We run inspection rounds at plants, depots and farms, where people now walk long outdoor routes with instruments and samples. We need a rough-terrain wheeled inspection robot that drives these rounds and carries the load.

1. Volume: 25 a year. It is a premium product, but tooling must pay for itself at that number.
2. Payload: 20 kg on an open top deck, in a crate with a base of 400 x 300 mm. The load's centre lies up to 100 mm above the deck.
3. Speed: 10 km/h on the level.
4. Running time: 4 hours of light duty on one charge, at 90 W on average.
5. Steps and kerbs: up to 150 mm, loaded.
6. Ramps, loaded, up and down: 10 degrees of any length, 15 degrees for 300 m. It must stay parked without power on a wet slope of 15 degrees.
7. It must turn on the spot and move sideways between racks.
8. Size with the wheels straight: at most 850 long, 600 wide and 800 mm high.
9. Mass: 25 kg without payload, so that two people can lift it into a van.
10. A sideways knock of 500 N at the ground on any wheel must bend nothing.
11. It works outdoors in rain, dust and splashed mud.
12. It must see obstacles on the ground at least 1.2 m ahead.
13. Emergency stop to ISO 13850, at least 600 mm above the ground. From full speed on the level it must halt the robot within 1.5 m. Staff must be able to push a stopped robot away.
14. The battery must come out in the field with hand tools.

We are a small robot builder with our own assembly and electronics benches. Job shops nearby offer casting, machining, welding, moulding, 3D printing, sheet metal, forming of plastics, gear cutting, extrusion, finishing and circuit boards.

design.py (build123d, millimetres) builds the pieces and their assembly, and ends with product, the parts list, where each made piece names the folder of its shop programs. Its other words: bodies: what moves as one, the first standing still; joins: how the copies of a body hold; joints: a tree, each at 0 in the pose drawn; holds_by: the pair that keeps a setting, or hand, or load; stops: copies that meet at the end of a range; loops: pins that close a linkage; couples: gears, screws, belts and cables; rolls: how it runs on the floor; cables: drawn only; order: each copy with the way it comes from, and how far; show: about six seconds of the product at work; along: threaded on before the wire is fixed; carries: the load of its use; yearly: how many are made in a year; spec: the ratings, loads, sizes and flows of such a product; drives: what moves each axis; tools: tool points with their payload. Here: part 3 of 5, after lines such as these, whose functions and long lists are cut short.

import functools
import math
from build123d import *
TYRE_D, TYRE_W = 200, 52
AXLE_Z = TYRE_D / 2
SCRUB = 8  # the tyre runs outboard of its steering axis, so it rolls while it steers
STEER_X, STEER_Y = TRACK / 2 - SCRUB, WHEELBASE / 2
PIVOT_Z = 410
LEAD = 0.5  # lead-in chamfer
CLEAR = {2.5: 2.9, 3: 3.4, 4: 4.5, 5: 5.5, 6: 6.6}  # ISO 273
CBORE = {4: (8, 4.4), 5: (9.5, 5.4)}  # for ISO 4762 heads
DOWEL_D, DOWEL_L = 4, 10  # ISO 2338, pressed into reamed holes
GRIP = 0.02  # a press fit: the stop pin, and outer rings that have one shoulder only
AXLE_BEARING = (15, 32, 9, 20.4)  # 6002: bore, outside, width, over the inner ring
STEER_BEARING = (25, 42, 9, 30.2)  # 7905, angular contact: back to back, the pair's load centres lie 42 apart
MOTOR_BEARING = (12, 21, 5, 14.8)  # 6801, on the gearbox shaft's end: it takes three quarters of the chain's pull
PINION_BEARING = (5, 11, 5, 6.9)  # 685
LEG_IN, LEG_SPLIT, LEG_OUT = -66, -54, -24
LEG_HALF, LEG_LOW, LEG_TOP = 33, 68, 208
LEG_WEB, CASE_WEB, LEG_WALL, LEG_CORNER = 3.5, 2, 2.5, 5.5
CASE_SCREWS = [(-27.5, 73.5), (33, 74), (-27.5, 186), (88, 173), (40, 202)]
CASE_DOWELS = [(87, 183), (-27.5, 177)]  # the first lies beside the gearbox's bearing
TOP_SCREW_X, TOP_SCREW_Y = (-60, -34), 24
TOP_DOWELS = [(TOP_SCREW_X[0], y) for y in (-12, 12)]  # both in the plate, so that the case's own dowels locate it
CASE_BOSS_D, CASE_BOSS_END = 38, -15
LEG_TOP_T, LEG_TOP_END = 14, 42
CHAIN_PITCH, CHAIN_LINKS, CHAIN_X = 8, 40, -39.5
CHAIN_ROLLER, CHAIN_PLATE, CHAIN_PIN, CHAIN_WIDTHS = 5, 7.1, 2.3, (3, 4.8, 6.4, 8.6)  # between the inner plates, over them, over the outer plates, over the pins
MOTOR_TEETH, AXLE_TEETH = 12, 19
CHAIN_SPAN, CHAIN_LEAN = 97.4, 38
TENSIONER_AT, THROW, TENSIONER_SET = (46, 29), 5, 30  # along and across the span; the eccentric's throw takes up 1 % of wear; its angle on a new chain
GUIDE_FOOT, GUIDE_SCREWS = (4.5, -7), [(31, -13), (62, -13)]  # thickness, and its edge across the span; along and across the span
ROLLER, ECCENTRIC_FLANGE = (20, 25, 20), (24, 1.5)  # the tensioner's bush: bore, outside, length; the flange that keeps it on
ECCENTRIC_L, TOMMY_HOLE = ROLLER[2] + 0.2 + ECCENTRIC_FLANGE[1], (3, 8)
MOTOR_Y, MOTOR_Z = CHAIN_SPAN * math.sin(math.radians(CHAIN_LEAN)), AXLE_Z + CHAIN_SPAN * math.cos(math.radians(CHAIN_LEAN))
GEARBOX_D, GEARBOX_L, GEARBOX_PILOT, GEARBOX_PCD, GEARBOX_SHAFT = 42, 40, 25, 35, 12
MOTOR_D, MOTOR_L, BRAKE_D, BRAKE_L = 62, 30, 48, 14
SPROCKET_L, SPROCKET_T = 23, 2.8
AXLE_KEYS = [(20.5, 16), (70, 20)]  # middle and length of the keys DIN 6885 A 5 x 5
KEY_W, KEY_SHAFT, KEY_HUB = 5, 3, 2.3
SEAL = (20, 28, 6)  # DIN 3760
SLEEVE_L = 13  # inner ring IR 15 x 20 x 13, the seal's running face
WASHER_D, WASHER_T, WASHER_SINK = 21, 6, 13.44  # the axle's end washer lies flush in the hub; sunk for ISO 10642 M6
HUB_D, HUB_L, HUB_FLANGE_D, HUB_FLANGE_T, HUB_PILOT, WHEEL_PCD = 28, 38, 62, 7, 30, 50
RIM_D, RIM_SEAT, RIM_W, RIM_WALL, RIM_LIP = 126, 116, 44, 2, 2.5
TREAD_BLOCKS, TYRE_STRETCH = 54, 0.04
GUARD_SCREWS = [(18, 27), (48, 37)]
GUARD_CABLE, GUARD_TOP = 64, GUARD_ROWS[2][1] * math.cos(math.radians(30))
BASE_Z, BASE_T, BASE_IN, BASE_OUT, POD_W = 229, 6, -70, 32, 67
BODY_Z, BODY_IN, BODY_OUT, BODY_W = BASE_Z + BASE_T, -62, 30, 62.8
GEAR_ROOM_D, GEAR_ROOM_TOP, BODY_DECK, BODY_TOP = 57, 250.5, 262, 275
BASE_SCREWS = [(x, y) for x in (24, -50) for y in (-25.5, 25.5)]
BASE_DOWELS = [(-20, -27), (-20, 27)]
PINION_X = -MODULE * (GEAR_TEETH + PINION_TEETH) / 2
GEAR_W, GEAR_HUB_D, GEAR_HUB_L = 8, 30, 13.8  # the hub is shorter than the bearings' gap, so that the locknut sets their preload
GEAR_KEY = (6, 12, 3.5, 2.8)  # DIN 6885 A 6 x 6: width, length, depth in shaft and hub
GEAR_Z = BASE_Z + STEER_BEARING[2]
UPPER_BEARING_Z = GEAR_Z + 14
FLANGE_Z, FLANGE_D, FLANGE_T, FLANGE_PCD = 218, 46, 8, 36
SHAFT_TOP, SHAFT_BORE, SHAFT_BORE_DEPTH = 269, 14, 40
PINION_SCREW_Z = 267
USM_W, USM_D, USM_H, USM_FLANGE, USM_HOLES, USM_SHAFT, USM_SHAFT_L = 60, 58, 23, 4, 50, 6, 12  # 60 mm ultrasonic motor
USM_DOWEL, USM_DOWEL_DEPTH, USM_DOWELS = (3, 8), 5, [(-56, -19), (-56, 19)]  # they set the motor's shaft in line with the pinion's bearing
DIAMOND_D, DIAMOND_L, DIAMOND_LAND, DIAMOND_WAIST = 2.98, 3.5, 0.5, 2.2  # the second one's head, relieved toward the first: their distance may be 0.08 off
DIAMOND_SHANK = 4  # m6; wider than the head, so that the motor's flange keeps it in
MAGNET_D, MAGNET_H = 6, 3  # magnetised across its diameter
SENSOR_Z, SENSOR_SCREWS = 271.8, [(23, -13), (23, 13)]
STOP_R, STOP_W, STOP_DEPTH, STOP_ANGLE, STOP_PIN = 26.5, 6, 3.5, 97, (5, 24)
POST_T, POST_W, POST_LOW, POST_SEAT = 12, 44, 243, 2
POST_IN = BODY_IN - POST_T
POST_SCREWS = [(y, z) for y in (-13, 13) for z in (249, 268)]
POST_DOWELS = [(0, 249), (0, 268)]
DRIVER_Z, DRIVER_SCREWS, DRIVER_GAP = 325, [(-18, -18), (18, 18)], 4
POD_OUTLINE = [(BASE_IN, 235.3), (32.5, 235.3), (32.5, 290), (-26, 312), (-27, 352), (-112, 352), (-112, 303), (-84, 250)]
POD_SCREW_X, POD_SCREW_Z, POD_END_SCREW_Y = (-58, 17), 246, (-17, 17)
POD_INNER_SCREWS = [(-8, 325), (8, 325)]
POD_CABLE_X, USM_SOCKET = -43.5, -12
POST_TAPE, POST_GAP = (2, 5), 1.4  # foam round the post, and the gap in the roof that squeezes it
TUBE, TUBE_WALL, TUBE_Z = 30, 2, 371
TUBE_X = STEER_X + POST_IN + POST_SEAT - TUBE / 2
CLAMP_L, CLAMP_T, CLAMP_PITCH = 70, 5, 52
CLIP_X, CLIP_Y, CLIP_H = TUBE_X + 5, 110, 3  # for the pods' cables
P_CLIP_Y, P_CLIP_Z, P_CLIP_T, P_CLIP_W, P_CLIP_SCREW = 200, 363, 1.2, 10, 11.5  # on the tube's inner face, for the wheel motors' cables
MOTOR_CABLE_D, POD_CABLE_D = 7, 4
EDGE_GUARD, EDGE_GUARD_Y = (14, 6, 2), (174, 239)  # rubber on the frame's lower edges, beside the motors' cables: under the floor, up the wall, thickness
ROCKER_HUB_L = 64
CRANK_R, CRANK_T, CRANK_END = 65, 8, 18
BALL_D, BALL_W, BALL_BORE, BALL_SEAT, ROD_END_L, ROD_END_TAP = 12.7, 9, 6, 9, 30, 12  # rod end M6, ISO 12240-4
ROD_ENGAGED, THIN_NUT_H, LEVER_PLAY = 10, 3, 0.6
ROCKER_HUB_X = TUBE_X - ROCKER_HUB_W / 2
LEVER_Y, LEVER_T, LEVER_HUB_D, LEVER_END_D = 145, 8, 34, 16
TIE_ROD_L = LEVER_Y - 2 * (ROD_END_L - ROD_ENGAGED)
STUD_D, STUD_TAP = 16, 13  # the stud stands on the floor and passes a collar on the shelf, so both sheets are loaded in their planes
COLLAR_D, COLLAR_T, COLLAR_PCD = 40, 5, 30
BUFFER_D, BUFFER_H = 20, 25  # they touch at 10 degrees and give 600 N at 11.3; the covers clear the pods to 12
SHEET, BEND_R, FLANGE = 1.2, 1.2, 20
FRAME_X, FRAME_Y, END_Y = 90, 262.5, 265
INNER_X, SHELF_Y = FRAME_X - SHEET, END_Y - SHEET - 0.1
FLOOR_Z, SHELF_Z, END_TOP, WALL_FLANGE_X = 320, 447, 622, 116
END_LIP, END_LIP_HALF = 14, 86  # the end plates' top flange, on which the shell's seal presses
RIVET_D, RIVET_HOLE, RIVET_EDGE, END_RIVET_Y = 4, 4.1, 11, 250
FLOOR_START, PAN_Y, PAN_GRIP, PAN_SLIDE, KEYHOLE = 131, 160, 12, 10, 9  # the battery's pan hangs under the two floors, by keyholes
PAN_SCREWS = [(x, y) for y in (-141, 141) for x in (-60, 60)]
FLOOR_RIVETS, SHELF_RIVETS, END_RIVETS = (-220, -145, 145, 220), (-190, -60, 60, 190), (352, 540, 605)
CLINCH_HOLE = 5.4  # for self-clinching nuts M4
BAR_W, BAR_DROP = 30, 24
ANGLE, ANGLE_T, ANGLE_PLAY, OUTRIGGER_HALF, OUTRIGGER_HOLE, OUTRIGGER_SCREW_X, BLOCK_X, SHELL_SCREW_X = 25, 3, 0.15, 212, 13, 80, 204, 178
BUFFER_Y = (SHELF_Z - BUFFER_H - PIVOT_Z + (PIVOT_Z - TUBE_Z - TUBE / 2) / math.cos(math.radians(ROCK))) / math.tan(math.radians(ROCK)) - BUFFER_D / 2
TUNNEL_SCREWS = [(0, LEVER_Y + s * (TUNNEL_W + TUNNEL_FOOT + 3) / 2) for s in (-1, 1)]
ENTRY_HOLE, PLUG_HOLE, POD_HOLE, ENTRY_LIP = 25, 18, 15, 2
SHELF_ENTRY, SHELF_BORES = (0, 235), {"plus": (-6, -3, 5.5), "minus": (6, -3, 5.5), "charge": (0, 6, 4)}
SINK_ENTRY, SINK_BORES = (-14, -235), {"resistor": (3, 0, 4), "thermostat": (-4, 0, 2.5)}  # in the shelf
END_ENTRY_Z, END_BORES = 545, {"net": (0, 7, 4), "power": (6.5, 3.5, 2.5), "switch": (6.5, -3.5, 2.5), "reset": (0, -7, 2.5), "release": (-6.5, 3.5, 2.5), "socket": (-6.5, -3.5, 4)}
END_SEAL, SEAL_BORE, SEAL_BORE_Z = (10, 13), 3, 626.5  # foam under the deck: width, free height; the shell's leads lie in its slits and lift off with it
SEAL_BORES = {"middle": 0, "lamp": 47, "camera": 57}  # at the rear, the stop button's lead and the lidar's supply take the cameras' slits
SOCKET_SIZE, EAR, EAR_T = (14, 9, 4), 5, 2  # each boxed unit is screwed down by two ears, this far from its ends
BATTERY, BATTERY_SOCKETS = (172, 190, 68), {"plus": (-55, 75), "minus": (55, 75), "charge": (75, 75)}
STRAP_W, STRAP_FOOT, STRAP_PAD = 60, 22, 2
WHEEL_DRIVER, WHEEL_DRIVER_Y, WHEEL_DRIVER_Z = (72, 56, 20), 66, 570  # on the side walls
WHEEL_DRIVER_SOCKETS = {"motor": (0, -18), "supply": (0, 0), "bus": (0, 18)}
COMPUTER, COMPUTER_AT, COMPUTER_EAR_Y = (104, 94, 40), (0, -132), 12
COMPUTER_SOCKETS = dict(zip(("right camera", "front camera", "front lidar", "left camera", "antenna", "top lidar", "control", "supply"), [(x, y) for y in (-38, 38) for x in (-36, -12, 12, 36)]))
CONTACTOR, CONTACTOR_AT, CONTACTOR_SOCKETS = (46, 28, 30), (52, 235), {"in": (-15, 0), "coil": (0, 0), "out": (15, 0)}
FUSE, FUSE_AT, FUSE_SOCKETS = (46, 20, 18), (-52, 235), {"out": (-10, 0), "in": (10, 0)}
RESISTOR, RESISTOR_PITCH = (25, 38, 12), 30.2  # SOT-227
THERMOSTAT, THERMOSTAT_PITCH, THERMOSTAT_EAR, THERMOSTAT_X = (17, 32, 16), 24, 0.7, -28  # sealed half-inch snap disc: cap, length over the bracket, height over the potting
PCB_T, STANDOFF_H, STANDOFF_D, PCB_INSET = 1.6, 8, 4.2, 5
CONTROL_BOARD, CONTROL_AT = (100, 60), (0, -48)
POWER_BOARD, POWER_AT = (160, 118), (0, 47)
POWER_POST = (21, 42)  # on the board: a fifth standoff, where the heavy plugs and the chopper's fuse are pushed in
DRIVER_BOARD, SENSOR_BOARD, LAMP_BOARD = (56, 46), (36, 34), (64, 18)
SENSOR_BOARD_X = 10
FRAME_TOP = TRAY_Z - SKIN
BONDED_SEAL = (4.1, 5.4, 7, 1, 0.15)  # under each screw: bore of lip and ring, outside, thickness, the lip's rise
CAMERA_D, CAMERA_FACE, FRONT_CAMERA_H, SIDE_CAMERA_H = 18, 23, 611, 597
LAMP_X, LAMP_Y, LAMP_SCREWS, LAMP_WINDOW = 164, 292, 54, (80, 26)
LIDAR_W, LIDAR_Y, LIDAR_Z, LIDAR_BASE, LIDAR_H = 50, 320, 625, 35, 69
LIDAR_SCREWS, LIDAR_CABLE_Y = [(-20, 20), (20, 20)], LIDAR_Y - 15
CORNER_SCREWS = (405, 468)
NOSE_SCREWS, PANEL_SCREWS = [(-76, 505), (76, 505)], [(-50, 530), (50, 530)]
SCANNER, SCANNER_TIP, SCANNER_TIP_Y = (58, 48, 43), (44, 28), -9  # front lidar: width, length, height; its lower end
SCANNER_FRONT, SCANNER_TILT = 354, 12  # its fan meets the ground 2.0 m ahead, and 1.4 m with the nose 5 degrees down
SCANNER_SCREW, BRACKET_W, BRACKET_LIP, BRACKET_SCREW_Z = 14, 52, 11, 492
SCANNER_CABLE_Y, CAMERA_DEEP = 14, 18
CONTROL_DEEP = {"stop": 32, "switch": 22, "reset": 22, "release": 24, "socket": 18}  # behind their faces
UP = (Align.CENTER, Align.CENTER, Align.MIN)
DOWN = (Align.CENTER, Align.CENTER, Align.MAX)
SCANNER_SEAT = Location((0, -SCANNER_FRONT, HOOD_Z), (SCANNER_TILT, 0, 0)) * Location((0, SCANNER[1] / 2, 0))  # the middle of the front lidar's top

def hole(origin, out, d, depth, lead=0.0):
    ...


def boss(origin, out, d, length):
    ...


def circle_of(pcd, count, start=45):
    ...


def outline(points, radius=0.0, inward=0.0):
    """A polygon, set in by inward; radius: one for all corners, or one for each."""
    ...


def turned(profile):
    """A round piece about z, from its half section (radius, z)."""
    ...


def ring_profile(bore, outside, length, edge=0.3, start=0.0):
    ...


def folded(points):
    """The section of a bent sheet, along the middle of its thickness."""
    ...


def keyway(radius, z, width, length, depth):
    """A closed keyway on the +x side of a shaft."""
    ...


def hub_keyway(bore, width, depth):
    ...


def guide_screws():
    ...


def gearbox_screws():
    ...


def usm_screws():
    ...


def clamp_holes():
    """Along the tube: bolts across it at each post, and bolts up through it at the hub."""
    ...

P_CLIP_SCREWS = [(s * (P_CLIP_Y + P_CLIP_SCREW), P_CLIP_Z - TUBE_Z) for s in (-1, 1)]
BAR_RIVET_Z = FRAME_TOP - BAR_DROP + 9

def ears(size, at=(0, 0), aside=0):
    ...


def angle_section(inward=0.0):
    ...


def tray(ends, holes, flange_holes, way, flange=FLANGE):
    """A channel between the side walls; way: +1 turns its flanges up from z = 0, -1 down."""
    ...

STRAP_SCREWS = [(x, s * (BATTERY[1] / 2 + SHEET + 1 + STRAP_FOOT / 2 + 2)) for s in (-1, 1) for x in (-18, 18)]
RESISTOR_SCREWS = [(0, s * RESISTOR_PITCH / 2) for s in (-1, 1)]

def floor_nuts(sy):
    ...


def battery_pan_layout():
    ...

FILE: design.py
def pan_slots():
    """With its screws slackened the pan still hangs; held by its flanges, it slides back and comes down. The stud's screw lets it fit one way round only."""
    with BuildSketch() as slots:
        for (x, y), width, eye in [(p, CLEAR[4], KEYHOLE) for p in PAN_SCREWS] + [((0, LEVER_Y), 12, 12)]:
            with Locations((x, y - PAN_SLIDE / 2)):
                SlotCenterToCenter(PAN_SLIDE, width, rotation=90)
            with Locations((x, y - PAN_SLIDE)):
                Circle(eye / 2)
    return slots.sketch


def make_battery_pan():
    with BuildPart() as piece:
        add(tray(*battery_pan_layout()))
        extrude(pan_slots(), amount=-SHEET, mode=Mode.SUBTRACT)
    return piece.part


def board_holes(size, at=(0, 0)):
    return [(at[0] + a * (size[0] / 2 - PCB_INSET), at[1] + b * (size[1] / 2 - PCB_INSET)) for a in (-1, 1) for b in (-1, 1)]


POWER_HOLES = board_holes(POWER_BOARD) + [POWER_POST]
STANDOFFS = board_holes(CONTROL_BOARD, CONTROL_AT) + [(POWER_AT[0] + x, POWER_AT[1] + y) for x, y in POWER_HOLES]
OUTRIGGER_SCREWS = [(a * OUTRIGGER_SCREW_X, b * BUFFER_Y) for b in (-1, 1) for a in (-1, 1)]
COLLAR_SCREWS = [(x, LEVER_Y + y) for x, y in circle_of(COLLAR_PCD, 4)]
UNIT_SCREWS = ears(COMPUTER, COMPUTER_AT, COMPUTER_EAR_Y) + ears(CONTACTOR, CONTACTOR_AT) + ears(FUSE, FUSE_AT)


def shelf_layout():
    sets = ((STANDOFFS, STANDOFF_D), (OUTRIGGER_SCREWS + UNIT_SCREWS + TUNNEL_SCREWS, CLINCH_HOLE), (COLLAR_SCREWS, CLEAR[4]), ([SHELF_ENTRY], ENTRY_HOLE), ([SINK_ENTRY], PLUG_HOLE), ([(0, LEVER_Y)], STUD_D + 1))
    return (-SHELF_Y, SHELF_Y), [(*p, d) for points, d in sets for p in points], [(y, RIVET_HOLE) for y in SHELF_RIVETS], -1


def make_shelf():
    return tray(*shelf_layout())


BRACKET_SCREWS = [(s * SCANNER_SCREW, BRACKET_SCREW_Z) for s in (-1, 1)]


def end_holes(end):
    own = [(*p, CLINCH_HOLE) for p in BRACKET_SCREWS if end == "front"]
    return [(*p, 4) for p in NOSE_SCREWS + PANEL_SCREWS] + [(0, END_ENTRY_Z, ENTRY_HOLE)] + own


def end_flange_holes():
    return [(z, RIVET_HOLE) for z in END_RIVETS] + [(z, CLEAR[4]) for z in CORNER_SCREWS]


END_SHOULDER = END_TOP - BEND_R - SHEET - 2  # the side flanges end here, under the top flange's bend


def end_sheet(end):
    x, y, z = FRAME_X + SHEET / 2, SHEET / 2 - END_Y, END_TOP - SHEET / 2
    with BuildPart() as plate:
        with BuildSketch(Plane.XY.offset(FLOOR_Z)):
            add(folded([(-x, 10 - END_RIVET_Y), (-x, y), (x, y), (x, 10 - END_RIVET_Y)]))
        extrude(amount=END_SHOULDER - FLOOR_Z)
        with BuildSketch(Plane.YZ):
            add(folded([(y, END_SHOULDER), (y, z), (END_LIP - END_Y, z)]))
        extrude(amount=END_LIP_HALF, both=True)
        for a, h, d in end_holes(end):
            hole((a, -END_Y, h), (0, -1, 0), d, SHEET)
        for h, d in end_flange_holes():
            hole((FRAME_X + SHEET, -END_RIVET_Y, h), (1, 0, 0), d, 2 * (FRAME_X + SHEET))
    return plate.part


def make_end_plate():
    return end_sheet("front")


def make_rear_end_plate():
    return end_sheet("rear")


def make_deck_bar():
    x, z = INNER_X - SHEET / 2, -SHEET / 2
    with BuildPart() as bar:
        with BuildSketch(Plane.XZ):
            add(folded([(-x, -BAR_DROP), (-x, z), (x, z), (x, -BAR_DROP)]))
        extrude(amount=BAR_W / 2, both=True)
        hole((0, 0, 0), (0, 0, 1), CLINCH_HOLE, SHEET)
        hole((FRAME_X, 0, BAR_RIVET_Z - FRAME_TOP), (1, 0, 0), RIVET_HOLE, 2 * FRAME_X)
    return bar.part


def strap_line():
    """The middle of the strap's thickness, from one foot over the battery to the other."""
    y, top = BATTERY[1] / 2 + 1 + SHEET / 2, BATTERY[2] + STRAP_PAD + SHEET / 2
    half = [(y, top), (y, SHEET / 2), (y + SHEET / 2 + STRAP_FOOT, SHEET / 2)]
    return [(-a, z) for a, z in half[::-1]] + half


def make_battery_strap():
    with BuildPart() as strap:
        with BuildSketch(Plane.YZ):
            add(folded(strap_line()))
        extrude(amount=STRAP_W / 2, both=True)
        for x, y in STRAP_SCREWS:
            hole((x, y, 0), (0, 0, -1), CLEAR[4], SHEET)
    return strap.part


BRACKET_TOP, BRACKET_SEAT = BRACKET_SCREW_Z + 8, (-14, 52)  # the seat with its lips, from the lidar's middle along its top
BRACKET_HOLES = [(s * SCANNER_SCREW, 0, CLEAR[3]) for s in (-1, 1)] + [(0, SCANNER_CABLE_Y, PLUG_HOLE)]


def bracket_line():
    """The middle of the tab's thickness: from the seat, up its slope, and up the end plate."""
    start, y = (SCANNER_SEAT * Location((0, BRACKET_SEAT[1], SHEET / 2))).position, -END_Y - SHEET / 2
    return [(start.Y, start.Z), (y, start.Z + (y - start.Y) * math.tan(math.radians(SCANNER_TILT))), (y, BRACKET_TOP)]


def make_lidar_bracket():
    x, z, seat = BRACKET_W / 2 - SHEET / 2, SHEET / 2, Plane(SCANNER_SEAT)
    with BuildPart() as bracket:
        with BuildSketch(Plane(SCANNER_SEAT * Plane.XZ.offset(-BRACKET_SEAT[1]).location)):
            add(folded([(-x, BRACKET_LIP), (-x, z), (x, z), (x, BRACKET_LIP)]))
        extrude(amount=BRACKET_SEAT[1] - BRACKET_SEAT[0])
        with BuildSketch(Plane.YZ):
            add(folded(bracket_line()))
        extrude(amount=BRACKET_W / 2 - 4, both=True)
        for a, h in BRACKET_SCREWS:
            hole((a, -END_Y, h), (0, 1, 0), CLEAR[4], SHEET)
        for a, b, d in BRACKET_HOLES:
            hole(seat.from_local_coords((a, b, -1)), -seat.z_dir, d, SHEET + 2)
    return bracket.part


def outrigger_holes():
    return [(s * x, d) for s in (-1, 1) for x, d in ((OUTRIGGER_SCREW_X, CLEAR[4]), (TUBE_X, CLEAR[6]), (SHELL_SCREW_X, CLEAR[4]), (BLOCK_X, 4))]


def make_outrigger():
    """An angle across the shelf: it holds the shell, the skirts and the rockers' buffers."""
    with BuildPart() as angle:
        with BuildSketch(Plane.YZ):
            add(angle_section())
        extrude(amount=OUTRIGGER_HALF, both=True)
        for x, d in outrigger_holes():
            hole((x, OUTRIGGER_HOLE, 0), (0, 0, -1), d, ANGLE_T)
    return angle.part


# ======== Circuit boards, bare ========
BOARD_R, BOARD_HOLE = 2, 3.2
SENSOR_HOLES = [(x - SENSOR_BOARD_X, y) for x, y in SENSOR_SCREWS]
LAMP_HOLES, LAMP_HOLE = [(s * LAMP_SCREWS / 2, 0) for s in (-1, 1)], 2.4


def board(size, holes, d=BOARD_HOLE):
    with BuildPart() as bare:
        with BuildSketch():
            RectangleRounded(*size, BOARD_R)
            with Locations(holes):
                Circle(d / 2, mode=Mode.SUBTRACT)
        extrude(amount=PCB_T)
    return bare.part


def make_power_board():
    return board(POWER_BOARD, POWER_HOLES)


def make_control_board():
    return board(CONTROL_BOARD, board_holes(CONTROL_BOARD))


def make_steering_board():
    return board(DRIVER_BOARD, DRIVER_SCREWS)


def make_angle_board():
    return board(SENSOR_BOARD, SENSOR_HOLES)


def make_lamp_board():
    return board(LAMP_BOARD, LAMP_HOLES, LAMP_HOLE)


# ======== Bought parts ========
SOCKET = {3: 2.5, 4: 3, 5: 4, 6: 5}
CAP_HEAD = {3: 5.5, 4: 7, 5: 8.5, 6: 10}  # ISO 4762
BUTTON_HEAD = {3: (5.7, 1.65), 4: (7.6, 2.2), 5: (9.5, 2.75), 6: (10.5, 3.3)}  # ISO 7380


def screw(m, length, head, key, key_top, key_depth):
    with BuildPart() as piece:
        add(turned([(0, -length), (0.39 * m, -length), (m / 2, 0.11 * m - length), *head]))
        with BuildSketch(Plane.XY.offset(key_top)):
            RegularPolygon(key / 2, 6, major_radius=False)
        extrude(amount=-key_depth, mode=Mode.SUBTRACT)
    return piece.part


def make_cap_screw(m, length):
    r = CAP_HEAD[m] / 2
    return screw(m, length, [(m / 2, 0), (r, 0), (r, 0.9 * m), (r - 0.1 * m, m), (0, m)], SOCKET[m], m, 0.55 * m)


def make_button_screw(m, length):
    (d, h), key = BUTTON_HEAD[m], SOCKET[m] - (0.5 if m < 5 else 1)
    return screw(m, length, [(m / 2, 0), (d / 2, 0), (d / 2, 0.15 * h), (0.45 * d, 0.4 * h), (0.22 * d, h), (0, h)], key, h, 0.6 * h)


def make_sunk_screw(m, length):
    return screw(m, length, [(m / 2, -0.62 * m), (1.12 * m, 0), (0, 0)], SOCKET[m] - 0.5, 0, 0.44 * m)


def make_set_screw(m, length):
    return screw(m, length, [(m / 2, 0), (0, 0)], m / 2, 0, 0.39 * length)


def make_tapping_screw(d, length):
    with BuildPart() as piece:
        add(turned([(0, -length), (0.1 * d, -length), (d / 2, 0.8 * d - length), (d / 2, 0), (0.95 * d, 0), (0.95 * d, 0.48 * d), (0.63 * d, 0.83 * d), (0, 0.83 * d)]))
        with BuildSketch(Plane.XY.offset(0.83 * d)):
            Rectangle(d, 0.25 * d)
            Rectangle(0.25 * d, d)
        extrude(amount=-0.45 * d, mode=Mode.SUBTRACT)
    return piece.part


def make_hex_nut(m, flats, height):
    with BuildPart() as nut:
        with BuildSketch():
            RegularPolygon(flats / 2, 6, major_radius=False)
            Circle(m / 2, mode=Mode.SUBTRACT)
        extrude(amount=height)
    return nut.part


def make_locknut(m, outside, face, height):  # DIN 981
    with BuildPart() as nut:
        add(turned([(m / 2, 0), (face / 2, 0), (outside / 2, 1.5), (outside / 2, height), (m / 2, height)]))
        with PolarLocations(outside / 2, 4, 45):
            Box(4, 4.5, height, align=UP, mode=Mode.SUBTRACT)
    return nut.part


def make_sleeve(bore, outside, length):
    return turned([(bore / 2, 0), (outside / 2, 0), (outside / 2, length), (bore / 2, length)])


def make_pin(d, length):
    return turned([(0, 0), (0.4 * d, 0), (d / 2, 0.1 * d), (d / 2, length - 0.1 * d), (0.4 * d, length), (0, length)])


def make_diamond_pin():
    """Its two lands face along x; it is pressed in with its waist toward the round dowel."""
    d, length, r, lead = DIAMOND_SHANK + GRIP / 2, USM_DOWEL[1], DIAMOND_D / 2, 0.3
    shank, half = length - DIAMOND_L, [(r, -DIAMOND_LAND / 2), (r, DIAMOND_LAND / 2), (0, DIAMOND_WAIST / 2)]
    with BuildPart() as pin:
        add(turned([(0, 0), (d / 2 - lead, 0), (d / 2, lead), (d / 2, shank), (r, shank), (r, length - lead), (r - lead, length), (0, length)]))
        with BuildSketch(Plane.XY.offset(shank)):
            Circle(d)
            add(outline(half + [(-x, -y) for x, y in half]), mode=Mode.SUBTRACT)
        extrude(amount=DIAMOND_L, mode=Mode.SUBTRACT)
    return pin.part


def make_inner_ring(bearing):
    bore, _, width, over = bearing
    return turned(ring_profile(bore, over, width))


def make_outer_ring(bearing):
    """With the balls and their seals."""
    _, outside, width, over = bearing
    r, big, lip = over / 2 + 0.05, outside / 2, outside / 2 - 0.16 * (outside - over)
    return turned([(r, 0.3), (lip, 0.3), (lip, 0), (big - 0.3, 0), (big, 0.3), (big, width - 0.3), (big - 0.3, width), (lip, width), (lip, width - 0.3), (r, width - 0.3)])


def make_key(width, length):
    with BuildPart() as piece:
        with BuildSketch():
            SlotOverall(length, width)
        extrude(amount=width)
    return piece.part


def make_clinch_nut():
    return turned([(2, -0.9), (CLINCH_HOLE / 2, -0.9), (CLINCH_HOLE / 2, 0), (3.95, 0), (3.95, 2), (2, 2)])


def make_rivet():
    r, back = RIVET_D / 2, -2 * SHEET
    return turned([(0, 0.5), (1.2, 0.5), (1.2, 1.7), (2.8, 1.4), (4.2, 0.6), (4.2, 0), (r, 0), (r, back), (2.8, back - 0.3), (2.9, back - 1.6), (2.1, back - 4), (0, back - 4)])


def make_grommet(opening, wall, bores):
    """Split, so that it closes round finished leads; it snaps into a wall whose outside is z = 0."""
    r, lip = opening / 2, opening / 2 + ENTRY_LIP
    with BuildPart() as grommet:
        add(turned([(0, -wall - 2.5), (r - 0.5, -wall - 2.5), (r + 0.6, -wall - 0.5), (r + 0.6, -wall), (r, -wall), (r, 0), (lip, 0), (lip, 1.5), (lip - 1.5, 3), (0, 3)]))
        for x, y, d in bores:
            hole((x, y, 3), (0, 0, 1), d + 0.1, wall + 6)
    return grommet.part


def make_end_seal(*more):
    wide, high = END_SEAL
    with BuildPart() as seal:
        Box(2 * INNER_X, wide, high, align=DOWN)
        for x, d in {(s * x, SEAL_BORE) for s in (-1, 1) for x in SEAL_BORES.values()} | set(more):
            hole((x, wide / 2, SEAL_BORE_Z - FRAME_TOP), (0, 1, 0), d + 0.1, wide)
    return seal.part


def make_post_seal():
    thick, wide = POST_TAPE
    with BuildPart() as tape:
        Box(POST_T + 2 * thick, POST_W + 2 * thick, wide, align=DOWN)
        Box(POST_T, POST_W, wide, align=DOWN, mode=Mode.SUBTRACT)
    return tape.part


def make_p_clip():
    """It lies on z = 0, with the cable along y."""
    r = MOTOR_CABLE_D / 2 + P_CLIP_T
    with BuildPart() as clip:
        with BuildSketch(Plane.XZ):
            with Locations((0, r)):
                Circle(r)
            Rectangle(P_CLIP_SCREW + 5, 2 * P_CLIP_T, align=(Align.MIN, Align.MIN))
            with Locations((0, r)):
                Circle(MOTOR_CABLE_D / 2 + 0.05, mode=Mode.SUBTRACT)
        extrude(amount=P_CLIP_W / 2, both=True)
        hole((P_CLIP_SCREW, 0, 0), (0, 0, -1), 4.4, 2 * P_CLIP_T)
    return clip.part


def make_cable_clip():
    with BuildPart() as clip:
        Box(12, 12, 1, align=UP)
        Box(7, 8, 2 * CLIP_H + 0.5, align=UP)
        hole((0, 4, CLIP_H + 0.1), (0, 1, 0), 4, 8)
        with Locations((0, 0, CLIP_H)):
            Box(2.6, 8, 2 * CLIP_H, align=UP, mode=Mode.SUBTRACT)
    return clip.part

def make_seal():
    r, big, w = SEAL[0] / 2, SEAL[1] / 2, SEAL[2]
    return turned([(r + 1, 0), (big - 0.3, 0), (big, 0.5), (big, w - 0.5), (big - 0.3, w), (big - 1, w), (big - 1, 1.6), (r + 1.9, 1.6), (r + 2.2, w - 0.6), (r + 1, w - 0.4), (r, 0.72 * w), (r + 1, 1.6)])


def make_flanged_bush(bore, outside, length, flange, thick, lead):
    """Its flange stands on z = 0."""
    r, big, rim, end = bore / 2, outside / 2, flange / 2, thick - length
    return turned([(r, end), (big - lead * math.tan(math.radians(30)), end), (big, end + lead), (big, 0), (rim, 0), (rim, thick), (r + 0.3 * thick, thick), (r, 0.7 * thick)])


def make_bonded_seal_ring():
    _, web, outside, thick, _ = BONDED_SEAL
    return make_sleeve(web, outside, thick)


def make_bonded_seal_lip():
    bore, web, _, thick, rise = BONDED_SEAL
    r, big = bore / 2, web / 2 - 0.01
    return turned([(r, 0.3 * thick), (r + 0.3, -rise), (big, 0), (big, thick), (r + 0.3, thick + rise), (r, 0.7 * thick)])


def make_edge_guard():
    """The frame's corner lies along y."""
    (under, up, thick), (start, end) = EDGE_GUARD, EDGE_GUARD_Y
    with BuildPart() as guard:
        with BuildSketch(Plane.XZ):
            add(outline([(0, 0), (-under, 0), (-under, -thick), (thick, -thick), (thick, up), (0, up)], [0, 0, 1, thick, 1, 0]))
        extrude(amount=(end - start) / 2, both=True)
    return guard.part


def make_buffer():
    return turned([(0, -BUFFER_H), (BUFFER_D / 2, -BUFFER_H), (BUFFER_D / 2, 0), (3, 0), (3, 12), (0, 12)])


def make_tyre():
    r, half, bead, seat = TYRE_D / 2, TYRE_W / 2, RIM_W / 2 - RIM_LIP, RIM_SEAT * (1 - TYRE_STRETCH) / 2
    with BuildPart() as tyre:
        with BuildSketch(Plane.XZ):
            with BuildLine():
                for s in (-1, 1):
                    Polyline((seat, 0), (seat, s * bead), (RIM_D / 2 + 0.3, s * bead), (RIM_D / 2 + 0.8, s * (bead + 3)))
                    ThreePointArc((RIM_D / 2 + 0.8, s * (bead + 3)), (r - 23, s * half), (r - 13, s * (half - 1)))
                    Polyline((r - 13, s * (half - 1)), (r - 6, s * (half - 4)), (r - 2.2, s * (half - 9)), (r - 0.4, s * 8), (r - 2.8, s * 8), (r - 2.8, s * 6), (r - 0.3, s * 6))
                ThreePointArc((r - 0.3, 6), (r, 0), (r - 0.3, -6))
            make_face()
            with Locations((r - 22, 0)):
                RectangleRounded(30, 2 * bead - 5, 12, mode=Mode.SUBTRACT)
        revolve(axis=Axis.Z)
        with BuildPart(mode=Mode.PRIVATE) as notch:  # notches part the shoulders into staggered blocks
            with BuildSketch(Plane.XZ):
                add(outline([(r - 2.2, 7), (r + 2, 7), (r + 2, half + 2), (r - 12, half + 2), (r - 11, half - 3.5), (r - 4.5, half - 9.5)]))
            extrude(amount=1.5, both=True)
        notches = [Rot(0, 0, k * 180 / TREAD_BLOCKS) * Rot(180 * k, 0, 0) * notch.part.solid() for k in range(2 * TREAD_BLOCKS)]
        add(Compound(notches), clean=False, mode=Mode.SUBTRACT)
    return tyre.part


def pitch_radius(count):
    return CHAIN_PITCH / 2 / math.sin(math.pi / count)


def sprocket(count, bore, hub, face, key_w, key_depth):
    """A gap between two teeth lies on +x, as does the keyway; the hub's end faces bear on inner rings only."""
    r, gap = pitch_radius(count), CHAIN_ROLLER / 2 + 0.15
    with BuildPart() as wheel:
        with BuildSketch(Plane.XY.offset(CHAIN_X - LEG_SPLIT - SPROCKET_T / 2)):
            Circle(r + 1.5)
            with PolarLocations(r, count):
                Circle(gap, mode=Mode.SUBTRACT)
                add(outline([(-0.5 * gap, -0.85 * gap), (3, -gap - 1.6), (3, gap + 1.6), (-0.5 * gap, 0.85 * gap)]), mode=Mode.SUBTRACT)
        extrude(amount=SPROCKET_T)
        add(turned([(0, 0), (face / 2, 0), (hub / 2, 1.5), (hub / 2, SPROCKET_L - 1.5), (face / 2, SPROCKET_L), (0, SPROCKET_L)]))
        hole((0, 0, 0), (0, 0, -1), bore, SPROCKET_L)
        hub_keyway(bore, key_w, key_depth)
    return wheel.part


def make_axle_sprocket():
    return sprocket(AXLE_TEETH, AXLE_BEARING[0], 24, 21, KEY_W, KEY_HUB)


def make_motor_sprocket():
    return sprocket(MOTOR_TEETH, GEARBOX_SHAFT, 20, 17, 4, 1.8)


def roller_centre():
    angle = math.radians(TENSIONER_SET)
    return Vector(*TENSIONER_AT) + Vector(math.cos(angle), math.sin(angle)) * THROW


@functools.cache
def chain_pins():
    """From the link under the tensioner, round the motor's sprocket and the axle's; and the angles at which these two hold a roller."""
    (r1, r2), pins = (pitch_radius(n) for n in (AXLE_TEETH, MOTOR_TEETH)), []
    under, motor = roller_centre() - Vector(0, ROLLER[1] / 2 + CHAIN_PLATE / 2 + 0.02), Vector(CHAIN_SPAN, 0)
    first, last = under + Vector(CHAIN_PITCH / 2, 0), under - Vector(CHAIN_PITCH / 2, 0)
    polar = lambda r, a: Vector(r * math.cos(a), r * math.sin(a))
    touch = lambda point, r, side: math.atan2(point.Y, point.X) + side * math.acos(r / point.length)
    on_motor, back, off_axle = touch(first - motor, r2, -1), -math.acos((r1 - r2) / CHAIN_SPAN), touch(last, r1, 1) - 2 * math.pi
    straight = lambda a, b: ((b - a).length / CHAIN_PITCH, lambda t: a + (b - a) * t)
    wrap = lambda centre, r, count, a, b: ((a - b) * count / (2 * math.pi), lambda t: centre + polar(r, a + (b - a) * t))
    runs = [
        straight(first, motor + polar(r2, on_motor)),
        wrap(motor, r2, MOTOR_TEETH, on_motor, back),
        straight(motor + polar(r2, back), polar(r1, back)),
        wrap(Vector(), r1, AXLE_TEETH, back, off_axle),
        straight(polar(r1, off_axle), last),
    ]
    step, done, held = sum(length for length, _ in runs) / (CHAIN_LINKS - 1), 0, []
    for length, point in runs:
        here = [point((k * step - done) / length) for k in range(len(pins), CHAIN_LINKS) if k * step <= done + length + 1e-6]
        pins, done, held = pins + here, done + length, held + [here[len(here) // 2]]
    return pins, [math.degrees(math.atan2(p.Y, p.X)) for p in (held[3], held[1] - motor)]


def make_chain():
    pins, (between, inner, outer, over) = chain_pins()[0], CHAIN_WIDTHS
    links = [Location((p + q) / 2, (0, 0, math.degrees(math.atan2(q.Y - p.Y, q.X - p.X)))) for p, q in zip(pins, pins[1:] + pins[:1])]
    with BuildPart() as chain:
        for places, low, high in ((links[::2], between / 2, inner / 2), (links[1::2], inner / 2, outer / 2)):
            with BuildSketch(Plane.XY.offset(low), Plane.XY.offset(-high)):
                with Locations(places):
                    SlotCenterToCenter(CHAIN_PITCH, CHAIN_PLATE - 0.2 * (low > between / 2))
            extrude(amount=high - low)
        with Locations(pins):
            Cylinder(CHAIN_ROLLER / 2, between)
            Cylinder(CHAIN_PIN / 2, over)
    return chain.part


def make_wheel_motor():
    """Gearbox, motor and brake. The face lies on z = 0, the shaft points to +z."""
    box, motor, brake, pilot = GEARBOX_D / 2, MOTOR_D / 2, BRAKE_D / 2, GEARBOX_PILOT / 2 - 0.02
    front, back = -GEARBOX_L, -GEARBOX_L - MOTOR_L
    gearbox = [(0, 2.5), (pilot, 2.5), (pilot, 0), (box - 0.4, 0), (box, -0.4), (box, front)]
    tail = [(brake, back), (brake, back - 3), (brake - 3, back - 3), (brake - 3, back - 5), (brake, back - 5), (brake, back - BRAKE_L), (0, back - BRAKE_L)]
    with BuildPart() as unit:
        add(turned(gearbox + [(motor - 2, front), (motor, front - 2), (motor, back + 1), (motor - 1, back)] + tail))
        hole((0, 0, 2.5), (0, 0, 1), 15.2, 14.5)
        for x, y in circle_of(GEARBOX_PCD, 4):
            hole((x, y, 0), (0, 0, 1), 4, 8)
    return unit.part


def make_wheel_motor_shaft():
    shoulder, r = LEG_SPLIT - LEG_IN, GEARBOX_SHAFT / 2
    end = shoulder + SPROCKET_L + MOTOR_BEARING[2] - 0.2
    with BuildPart() as shaft:
        add(turned([(0, -11.9), (7.5, -11.9), (7.5, shoulder), (r, shoulder), (r, end - LEAD), (r - LEAD, end), (0, end)]))
        add(keyway(r, shoulder + SPROCKET_L / 2, 4, 16, 2.5), mode=Mode.SUBTRACT)
    return shaft.part


def make_steering_motor():
    """Ring stator, rotor and preload spring lie in this case; its flange stands on z = 0."""
    with BuildPart() as motor:
        with BuildSketch():
            RectangleRounded(USM_W, USM_W, 5)
            with GridLocations(USM_HOLES, USM_HOLES, 2, 2):
                Circle(CLEAR[3] / 2, mode=Mode.SUBTRACT)
            with Locations([(x - PINION_X, y) for x, y in USM_DOWELS]):
                Circle(USM_DOWEL[0] / 2 + 0.005, mode=Mode.SUBTRACT)
        extrude(amount=USM_FLANGE)
        Cylinder(USM_D / 2, USM_H, align=UP)
        chamfer(motor.edges().group_by(Axis.Z)[-1], 4)
        with Locations((USM_SOCKET, 0, USM_H)):
            Box(8, 14, 4, align=UP)  # socket
        hole((0, 0, 0), (0, 0, -1), USM_SHAFT + 0.1, 15)
    return motor.part


def make_steering_motor_shaft():
    with BuildPart() as shaft:
        add(turned([(0, -USM_SHAFT_L), (USM_SHAFT / 2 - 0.3, -USM_SHAFT_L), (USM_SHAFT / 2 - 0.01, 0.3 - USM_SHAFT_L), (USM_SHAFT / 2 - 0.01, 14.9), (0, 14.9)]))
        with Locations((USM_SHAFT / 2, 0, -3)):
            Box(1, USM_SHAFT, USM_SHAFT_L, align=DOWN, mode=Mode.SUBTRACT)
    return shaft.part


def make_tie_rod():
    return turned([(0, 0), (3, 0), (3, -TIE_ROD_L), (0, -TIE_ROD_L)])


def make_rod_end():
    with BuildPart() as body:
        Cylinder(9, 6.75, rotation=(90, 0, 0))
        boss((0, 0, -ROD_END_L), (0, 0, 1), 10, ROD_END_L - 8)
        with BuildSketch(Plane.XY.offset(-ROD_END_L)):
            RegularPolygon(5.5, 6, major_radius=False)
        extrude(amount=5)
        hole((0, 0, -ROD_END_L), (0, 0, -1), 6, ROD_END_TAP)
        Sphere(BALL_D / 2 + 0.03, mode=Mode.SUBTRACT)
    return body.part


def make_rod_end_ball():
    with BuildPart() as ball:
        Sphere(BALL_D / 2)
        Box(BALL_D, BALL_W, BALL_D, mode=Mode.INTERSECT)
        Cylinder(BALL_BORE / 2, BALL_W, rotation=(90, 0, 0), mode=Mode.SUBTRACT)
    return ball.part


def unit(size, screws=(), plugs=()):
    """A boxed unit on z = 0, with ears for screws M4 and keyed sockets on top."""
    with BuildPart() as box:
        with BuildSketch():
            RectangleRounded(*size[:2], 4)
        extrude(amount=size[2])
        chamfer(box.edges().group_by(Axis.Z)[-1], 1)
        for x, y in screws:
            with BuildSketch():
                with Locations((x / 2, y)):
                    SlotCenterToCenter(abs(x), 2 * EAR)
                with Locations((x, y)):
                    Circle(CLEAR[4] / 2, mode=Mode.SUBTRACT)
            extrude(amount=EAR_T)
        for x, y in plugs:
            with Locations((x, y, size[2])):
                Box(*SOCKET_SIZE, align=UP)
    return box.part


def make_battery():
    return unit(BATTERY, plugs=BATTERY_SOCKETS.values())


def make_wheel_driver():
    return unit(WHEEL_DRIVER, ears(WHEEL_DRIVER), WHEEL_DRIVER_SOCKETS.values())


def make_computer():
    with BuildPart() as computer:
        add(unit(COMPUTER, ears(COMPUTER, aside=COMPUTER_EAR_Y), COMPUTER_SOCKETS.values()))
        with Locations((0, 0, COMPUTER[2])):
            with GridLocations(0, 6, 1, 10):
                Box(COMPUTER[0], 3.5, 8, align=DOWN, mode=Mode.SUBTRACT)  # cooling fins
    return computer.part


def make_contactor():
    return unit(CONTACTOR, ears(CONTACTOR), CONTACTOR_SOCKETS.values())


def make_fuse():
    return unit(FUSE, ears(FUSE), FUSE_SOCKETS.values())


def make_brake_resistor():
    wide, long, high = RESISTOR
    with BuildPart() as resistor:
        with BuildSketch():
            RectangleRounded(wide, long, 6)
            with Locations(RESISTOR_SCREWS):
                Circle(2.1, mode=Mode.SUBTRACT)
        extrude(amount=EAR_T)
        with BuildSketch(Plane.XY.offset(EAR_T)):
            RectangleRounded(wide, long - 6.5, 3)
            with Locations(RESISTOR_SCREWS):
                Circle(4.2, mode=Mode.SUBTRACT)
        extrude(amount=high - 2 - EAR_T)
        with GridLocations(12.8, 15, 2, 2):
            Cylinder(3.5, high, align=UP)  # terminals
    return resistor.part


def make_thermostat():
    cap, long, high = THERMOSTAT
    with BuildPart() as thermostat:
        with BuildSketch():
            Circle(cap / 2 + 1.6)
            SlotOverall(long, long - THERMOSTAT_PITCH, rotation=90)
            with GridLocations(0, THERMOSTAT_PITCH, 1, 2):
                Circle(CLEAR[3] / 2, mode=Mode.SUBTRACT)
        extrude(amount=THERMOSTAT_EAR)
        Cylinder(cap / 2, 1.5, align=UP)
        Cylinder(cap / 2 - 1, high, align=UP)
    return thermostat.part


def make_battery_pad():
    with BuildPart() as pad:
        Box(STRAP_W - 10, BATTERY[1] - 40, STRAP_PAD + 1, align=UP)
    return pad.part


def make_antenna():
    with BuildPart() as antenna:
        Box(25, 12, 6, align=DOWN)
    return antenna.part


def make_top_lidar():
    with BuildPart() as lidar:
        with BuildSketch():
            RectangleRounded(LIDAR_W, LIDAR_W, 4)
        extrude(amount=LIDAR_BASE)
        add(turned([(0, LIDAR_BASE), (24.5, LIDAR_BASE), (24.5, LIDAR_H - 13), (22.5, LIDAR_H - 12), (22, LIDAR_H - 2), (20, LIDAR_H), (0, LIDAR_H)]))
        for x, y in LIDAR_SCREWS:
            hole((x, y, 0), (0, 0, -1), 3, 6)
    return lidar.part


def make_front_lidar():
    """It hangs from z = 0 and scans a plane parallel to that; its bracket tilts it toward the ground ahead."""
    wide, long, high = SCANNER
    with BuildPart() as lidar:
        with BuildSketch():
            RectangleRounded(wide, long, 2)
        with BuildSketch(Plane.XY.offset(-high)):
            with Locations((0, SCANNER_TIP_Y)):
                RectangleRounded(*SCANNER_TIP, 11)
        loft(ruled=True)
        for s in (-1, 1):
            hole((s * SCANNER_SCREW, 0, 0), (0, 0, 1), 3, 6)
    return lidar.part


def make_camera():
    r, face = CAMERA_D / 2, CAMERA_FACE / 2
    with BuildPart() as camera:
        add(turned([(0, -CAMERA_DEEP), (r, -CAMERA_DEEP), (r, 0), (face, 0), (face, 0.8), (face - 1, 1.6), (6.5, 2), (6, 1), (0, 1)]))
        with Locations((0, 0, -4.6)):
            Sphere(8)
    return camera.part


def make_panel_part(d, collar, height, deep):
    """A unit in one panel hole: the panel's face is z = 0."""
    return turned([(0, -deep), (d / 2, -deep), (d / 2, 0), (collar / 2, 0), (collar / 2, height - 1), (collar / 2 - 1, height), (0, height)])


def make_main_switch():
    with BuildPart() as body:
        add(make_panel_part(12, 14, 1.5, CONTROL_DEEP["switch"]))
        hole((0, 0, 1.5), (0, 0, 1), 8.3, 4.5)
    return body.part


def make_switch_button():
    return turned([(0, -0.5), (4, -0.5), (4, 1.2), (3.7, 1.5), (0, 1.5)])


def make_key_switch():
    with BuildPart() as body:
        add(make_panel_part(16, 19, 3, CONTROL_DEEP["release"]))
        hole((0, 0, 3), (0, 0, 1), 11.1, 12)
    return body.part


def make_key_barrel():
    with BuildPart() as barrel:
        add(turned([(0, -8.95), (5.5, -8.95), (5.5, 2.7), (5.2, 3), (0, 3)]))
        with Locations((0, 0, 3)):
            Box(1.6, 6, 10, align=DOWN, mode=Mode.SUBTRACT)
    return barrel.part


def make_stop_button():
    with BuildPart() as body:
        add(make_panel_part(22, 29.5, 11, 13))
        hole((0, 0, 11), (0, 0, 1), 18.3, 6)
    return body.part


def make_stop_head():
    return turned([(0, 10.2), (9, 10.2), (9, 20), (15, 20), (15, 30), (13, 36), (8, 39), (0, 39)])


def make_stop_contacts():
    with BuildPart() as contacts:
        with Locations((0, 0, -13)):
            Cylinder(14, CONTROL_DEEP["stop"] - 13, align=DOWN)
    return contacts.part


# ======== Layout: where each copy sits, on which body, and the step that brings it in ========
PLACES, BODIES, JOINS = {}, {"frame": []}, []
HERE, HALF_TURN = Location(), Location((0, 0, 0), (0, 0, 180))
SIDES = {"left": HERE, "right": HALF_TURN}
ENDS = {"front": HERE, "rear": HALF_TURN}
CORNERS = {  # the steering axis, and the way to the middle of the robot along its y
    "front left": (Pos(STEER_X, -STEER_Y, 0), 1),
    "rear left": (Pos(STEER_X, STEER_Y, 0), -1),
    "front right": (HALF_TURN * Pos(STEER_X, STEER_Y, 0), -1),
    "rear right": (HALF_TURN * Pos(STEER_X, -STEER_Y, 0), 1),
}
OUT, IN, BACK, AHEAD, TOP, BOTTOM = (1, 0, 0), (-1, 0, 0), (0, 1, 0), (0, -1, 0), (0, 0, 1), (0, 0, -1)


def seat(origin, out=TOP, across=None):
    return Plane(origin=origin, x_dir=across, z_dir=out).location


def spot(place, point):
    return [round(v, 2) + 0.0 for v in (place * Pos(*point)).position]


def heading(place, way=TOP):
    return [round(v, 3) + 0.0 for v in (place * Pos(*way)).position - place.position]


def fit(piece, body, *places):
    """Sets copies of a piece on a body, and gives their names."""
    known = PLACES.setdefault(piece, [])
    copies = [f"{piece}-{len(known) + k + 1}" for k in range(len(places))]
    known.extend(places)
    BODIES.setdefault(body, []).extend(copies)
    return copies


def join(copies, to, how):
    JOINS.extend([copy, to[0], how] for copy in copies)
    return copies


def put(copies, way=TOP, travel=60):
    return {"put": copies, "from": list(way), "travel": travel}


def insert(piece, body, places, into=None, how="press", way=TOP, travel=50):
    """Screws, nuts and pins come along their own axis."""
    copies = fit(piece, body, *places)
    return put(join(copies, into, how) if into else copies, heading(places[0], way), travel)


def group(name, steps, way=TOP, travel=60):
    return [{"group": name, "steps": steps}, put([f"@{name}"], way, travel)]


def bearing(name, place, shaft_body, housing_body, shaft=None, housing=None):
    inner, outer = fit(f"Bearing {name} inner ring", shaft_body, place), fit(f"Bearing {name} outer ring", housing_body, place)
    for ring, mate in ((inner, shaft), (outer, housing)):
        if mate:
            join(ring, mate, "press")
    return inner + outer


def wheel_leg(corner):
    """The steps that build a leg, and those that put its wheel on."""
    (at, hand), leg, wheel, drive = CORNERS[corner], f"{corner} leg", f"{corner} wheel", f"{corner} gearmotor"
    mark, out, inboard = "A" if hand > 0 else "B", heading(at, OUT), heading(at, IN)
    span = (0, hand * math.sin(math.radians(CHAIN_LEAN)), math.cos(math.radians(CHAIN_LEAN)))
    along = lambda x, point=(0, 0): at * seat((x, 0, AXLE_Z), OUT, span) * Pos(point[0], hand * point[1], 0)
    axle_turn, motor_turn = (Rot(0, 0, hand * a) for a in chain_pins()[1])
    on_axle, on_motor = lambda x: along(x) * axle_turn, lambda x: along(x, (CHAIN_SPAN, 0)) * motor_turn
    on_side = lambda x, points: [at * seat((x, hand * y, z), OUT) for y, z in points]
    axle_key = lambda k: on_axle(start) * seat((AXLE_BEARING[0] / 2 - KEY_SHAFT, 0, AXLE_KEYS[k][0]), OUT, TOP)
    start, mouth, motor_face = LEG_SPLIT - AXLE_BEARING[2], LEG_SPLIT + SPROCKET_L, at * seat((LEG_IN, hand * MOTOR_Y, MOTOR_Z), OUT, TOP)
    hub_x, guard = mouth + AXLE_BEARING[2] + SLEEVE_L, at * Pos(LEG_IN, hand * MOTOR_Y, MOTOR_Z)
    plate, case, axle = fit(f"Leg plate {mark}", leg, at), fit(f"Leg case {mark}", leg, at), fit("Axle", wheel, on_axle(start))
    motor, shaft = fit("Wheel motor", leg, motor_face), fit("Wheel motor shaft", drive, on_motor(LEG_IN))
    eccentric = along(LEG_SPLIT, tuple(roller_centre())) * Rot(0, 0, hand * TENSIONER_SET)
    axle_steps = [
        put(axle, out),
        put(bearing("6002", on_axle(start), wheel, leg, axle, plate), out, 100),
        insert("Key 5x5x16", wheel, [axle_key(0)], travel=15),
        insert("Axle sprocket", wheel, [on_axle(LEG_SPLIT)], travel=90),
        put(bearing("6002", on_axle(mouth), wheel, leg, axle), out, 70),
    ]
    case_steps = [put(case, out), insert("Shaft seal", leg, [at * seat((CASE_BOSS_END - LEAD, 0, AXLE_Z), IN)], case, way=BOTTOM, travel=20)]
    leg_steps = [
        put(plate, out),
        put(fit(f"Chain guide {mark}", leg, at), out),
        insert("Button screw M3x8", leg, on_side(LEG_IN + LEG_WEB + GUIDE_FOOT[0], guide_screws())),
        put(motor + shaft, inboard),
        insert("Cap screw M4x10", leg, on_side(LEG_IN + LEG_WEB, gearbox_screws())),
        insert("Key 4x4x16", drive, [on_motor(LEG_SPLIT) * seat((GEARBOX_SHAFT / 2 - 2.5, 0, SPROCKET_L / 2), OUT, TOP)], travel=15),
        insert("Motor sprocket", drive, [on_motor(LEG_SPLIT)]),
        put(bearing("6801", on_motor(mouth), drive, leg, shaft), out, 20),
        *group(f"{corner} axle", axle_steps, out, 40),
        {"put": fit("Chain", leg, along(CHAIN_X) * Rot(90 - 90 * hand, 0, 0)), "in_place": "threaded"},  # closed by its connecting link
        insert("Chain roller", leg, [eccentric * Pos(0, 0, 0.1)]),
        insert("Chain eccentric", leg, [eccentric]),
        insert("Cap screw M5x30", leg, [along(LEG_SPLIT + ECCENTRIC_L, TENSIONER_AT)]),
        insert("Dowel 4x10", leg, on_side(LEG_SPLIT - DOWEL_L / 2, CASE_DOWELS), plate),
        *group(f"{corner} case", case_steps, out, 90),
        insert("Cap screw M4x35", leg, on_side(LEG_OUT - CBORE[4][1], CASE_SCREWS)),
        insert("Seal sleeve", wheel, [on_axle(mouth + AXLE_BEARING[2])]),
        insert("Dowel 4x10", leg, [at * Pos(x, y, LEG_TOP - DOWEL_L / 2) for x, y in TOP_DOWELS], plate),
        put(top := fit("Leg top", leg, at)),
        insert("Cap screw M5x16", leg, [at * Pos(x, s * TOP_SCREW_Y, LEG_TOP + LEG_TOP_T - CBORE[5][1]) for x in TOP_SCREW_X for s in (-1, 1)]),
        insert("Stop pin", leg, [at * Pos(STOP_R, 0, LEG_TOP)], top),
        put(join(fit("Lower guard", leg, guard * Rot(180, 0, 0)), motor, "clamp"), BOTTOM),
        put(upper := join(fit("Upper guard", leg, guard), motor, "clamp")),
        insert("Cable grip", leg, [guard * Pos(-GUARD_CABLE, 0, GUARD_TOP)], upper, "snap", travel=15),
        insert("Tapping screw 2.9x9.5", leg, [guard * Pos(-x, s * y, 3) for x, y in GUARD_SCREWS for s in (-1, 1)]),
    ]
    rim = fit("Rim", wheel, on_axle(SCRUB))
    wheel_steps = [
        insert("Key 5x5x20", wheel, [axle_key(1)], travel=15),
        insert("Hub", wheel, [on_axle(hub_x)]),
        insert("End washer", wheel, [on_axle(hub_x + HUB_L - WASHER_T)]),
        insert("Countersunk screw M6x16", wheel, [on_axle(hub_x + HUB_L)]),
        *group(f"{corner} tyre", [put(rim, out), put(join(fit("Tyre", wheel, on_axle(SCRUB)), rim, "press"), out)], out, 80),  # stretched over the lip
        insert("Button screw M5x10", wheel, [on_axle(hub_x + HUB_L) * Pos(x, y, 0) for x, y in circle_of(WHEEL_PCD, 4)]),
    ]
    return leg_steps, wheel_steps


def corner_module(corner):
    """A steering pod from its base up, then its leg, wheel and covers."""
    at, leg, rocker, rotor = CORNERS[corner][0], f"{corner} leg", f"{corner.split()[1]} rocker", f"{corner} pinion"
    out, inboard, level = heading(at, OUT), heading(at, IN), lambda z, points=((0, 0),), way=TOP: [at * seat((x, y, z), way, OUT) for x, y in points]
    on_post = lambda x, points, way: [at * seat((x, y, z), way) for y, z in points]
    base, body, shaft = fit("Pod base", rocker, at), fit("Pod body", rocker, at), fit("Steering shaft", leg, at * Pos(0, 0, FLANGE_Z))
    on_pinion = lambda z: at * Pos(PINION_X, 0, z) * HALF_TURN
    driver_holes, driver_x = [(y, DRIVER_Z + z) for y, z in DRIVER_SCREWS], BODY_IN + DRIVER_GAP
    pinion = fit("Pinion", rotor, on_pinion(BODY_Z - PINION_BEARING[2]))
    motor_steps = [
        put(fit("Steering motor", rocker, at * Pos(PINION_X, 0, BODY_TOP)) + fit("Steering motor shaft", rotor, on_pinion(BODY_TOP))),
        put(pinion, BOTTOM, 30),
        insert("Set screw M3x3", rotor, [on_pinion(PINION_SCREW_Z) * seat((USM_SHAFT / 2 + 2.5, 0, 0), OUT)], travel=40),
    ]
    leg_steps, wheel_steps = wheel_leg(corner)
    return [
        put(base),
        put(bearing("7905", at * Pos(0, 0, BASE_Z), leg, rocker, shaft, base), BOTTOM, 20),
        put(bearing("685", on_pinion(BODY_Z - PINION_BEARING[2]), rotor, rocker, housing=base), TOP, 20),
        put(shaft, BOTTOM),
        {"put": fit("Key 6x6x12", leg, at * seat((STEER_BEARING[0] / 2 - GEAR_KEY[2], 0, GEAR_Z + GEAR_HUB_L / 2), OUT, TOP)), "path": [heading(at, (GEAR_KEY[2] + 0.1, 0, 0)), [0, 0, 40]]},
        insert("Steering gear", leg, level(GEAR_Z)),
        insert("Dowel 4x10", rocker, level(BODY_Z - DOWEL_L / 2, BASE_DOWELS), base),
        put(body),
        insert("Countersunk screw M4x12", rocker, level(BASE_Z, BASE_SCREWS, BOTTOM)),
        put(bearing("7905", at * Pos(0, 0, UPPER_BEARING_Z), leg, rocker), TOP, 40),
        insert("Locknut KM5", leg, level(UPPER_BEARING_Z + STEER_BEARING[2])),
        insert("Magnet", leg, level(SHAFT_TOP - MAGNET_H), shaft, "glue"),
        put(fit("Angle board", rocker, at * seat((SENSOR_BOARD_X, 0, SENSOR_Z + PCB_T), BOTTOM, OUT))),
        insert("Cap screw M3x6", rocker, level(SENSOR_Z + PCB_T, SENSOR_SCREWS)),
        *(insert(pin, rocker, level(BODY_TOP + DIAMOND_L - USM_DOWEL[1], [point]), body) for pin, point in zip(("Dowel 3x8", "Diamond pin"), USM_DOWELS)),
        *group(f"{corner} steering motor", motor_steps),
        insert("Cap screw M3x10", rocker, level(BODY_TOP + USM_FLANGE, usm_screws())),
        insert("Dowel 4x10", rocker, on_post(BODY_IN + DOWEL_L / 2, POST_DOWELS, IN), body),
        put(post := fit("Post", rocker, at), inboard, 20),
        insert("Cap screw M5x16", rocker, on_post(POST_IN + CBORE[5][1], POST_SCREWS, IN)),
        insert("Board spacer", rocker, on_post(BODY_IN, driver_holes, OUT), travel=8),
        put(fit("Steering board", rocker, at * seat((driver_x, 0, DRIVER_Z), OUT, BACK)), out, 120),
        insert("Cap screw M3x10", rocker, on_post(driver_x + PCB_T, driver_holes, OUT)),
        *group(leg, leg_steps, BOTTOM, 30),
        insert("Cap screw M5x12", leg, level(LEG_TOP + CBORE[5][1], circle_of(FLANGE_PCD, 4), BOTTOM), travel=30),
        *wheel_steps,
        {"put": join(fit("Post seal", rocker, at * Pos(BODY_IN - POST_T / 2, 0, POD_OUTLINE[4][1] + 0.5)), post, "glue"), "in_place": "wound"},
        put(cover := fit("Pod cover", rocker, at), out, 110),
        insert("Pod grommet", rocker, level(POD_OUTLINE[4][1], [(POD_CABLE_X, 0)]), cover, "snap", travel=15),
        insert("Button screw M3x6", rocker, on_post(POD_OUTLINE[1][0], [(y, POD_SCREW_Z) for y in POD_END_SCREW_Y], OUT)),
        *(insert("Button screw M3x6", rocker, [at * seat((x, s * POD_W / 2, POD_SCREW_Z), (0, s, 0)) for x in POD_SCREW_X]) for s in (-1, 1)),
        put(fit("Inner pod cover", rocker, at), inboard, 30),
        insert("Button screw M3x8", rocker, on_post(POST_IN - 3, POD_INNER_SCREWS, IN)),
    ]


def rocker(side):
    """The tube with its hub, its bushes and its two corners."""
    at, body, (posts, under_hub) = SIDES[side], f"{side} rocker", clamp_holes()
    out, on_pivot = heading(at, OUT), lambda x, way=OUT: at * seat((ROCKER_HUB_X + x, 0, PIVOT_Z), way, BACK)
    hub, low, inner = fit("Rocker hub", body, on_pivot(0)), TUBE_Z - TUBE / 2, TUBE_X - TUBE / 2
    steps = [
        put(tube := fit("Rocker tube", body, at * Pos(TUBE_X, 0, TUBE_Z))),
        insert("Cable clip", body, [at * Pos(CLIP_X, s * CLIP_Y, low + TUBE) for s in (-1, 1)], tube, "glue"),
        put(hub),
        insert("Crush sleeve", body, [at * Pos(TUBE_X, y, low) for y in under_hub], way=BOTTOM),
        put(fit("Clamp plate", body, at * seat((TUBE_X, 0, low), BOTTOM, BACK)), BOTTOM),
        insert("Cap screw M6x45", body, [at * seat((TUBE_X, y, low - CLAMP_T), BOTTOM) for y in under_hub], travel=60),
        *(insert("Pivot bush", body, [on_pivot(x, way)], hub, travel=30) for x, way in ((0, IN), (ROCKER_HUB_L, OUT))),
        insert("P-clip", body, [at * seat((inner, s * P_CLIP_Y, P_CLIP_Z), IN, (0, s, 0)) for s in (-1, 1)], travel=20),
        insert("Tapping screw 3.5x13", body, [at * seat((inner - 2 * P_CLIP_T, y, TUBE_Z + z), IN) for y, z in P_CLIP_SCREWS]),
    ]
    for end in ENDS:
        steps += group(f"{end} {side} corner", corner_module(f"{end} {side}"), out, 40)
    return steps + [
        insert("Crush sleeve", body, [at * seat((inner, y, TUBE_Z), OUT) for y in posts], way=BOTTOM),
        insert("Clamp plate", body, [at * seat((inner, s * STEER_Y, TUBE_Z), IN, BACK) for s in (-1, 1)]),
        insert("Cap screw M6x45", body, [at * seat((inner - CLAMP_T, y, TUBE_Z), IN) for y in posts], travel=60),
    ]


def tie_rod(side):
    """Two rod ends on a threaded rod, between a rocker's crank and the lever."""
    s, body, z = 1 if side == "left" else -1, f"{side} rod", PIVOT_Z + CRANK_R
    x, reach = s * TUBE_X, ROD_END_L - ROD_ENGAGED
    steps = [put(fit("Tie rod", body, seat((x, reach, z), AHEAD)), AHEAD)]
    for y, way, across, owner in ((0, AHEAD, BOTTOM, f"{side} rocker"), (LEVER_Y, BACK, IN, "lever")):
        place = seat((x, y, z), way, across)
        steps += [insert("Thin nut M6", body, [place * Pos(0, 0, -ROD_END_L - THIN_NUT_H)], travel=20), put(fit("Rod end", body, place) + fit("Rod end ball", owner, place), way, 20)]
    return [
        {"group": body, "steps": steps},
        {"put": [f"@{body}"], "path": [[s * 15, 0, 0], [0, 0, 60]]},
        insert("Cap screw M6x20", f"{side} rocker", [seat((x + s * BALL_W / 2, 0, z), (s, 0, 0))]),
        insert("Cap screw M6x20", "lever", [Pos(x, LEVER_Y, z + BALL_W / 2)]),
    ]


def nuts_under(sheet, z, points, way=BOTTOM):
    return insert("Clinch nut M4", "frame", [seat((x, y, z), way) for x, y in points], sheet, travel=10)


def screws_under(z, points):
    return insert("Button screw M4x8", "frame", [seat((x, y, z), BOTTOM) for x, y in points])


def floor(end):
    sy = -1 if end == "front" else 1
    sheet = fit("Front floor" if sy < 0 else "Floor", "frame", Pos(0, 0, FLOOR_Z))
    return group(f"{end} floor", [put(sheet), nuts_under(sheet, FLOOR_Z + SHEET, floor_nuts(sy), TOP)], IN)
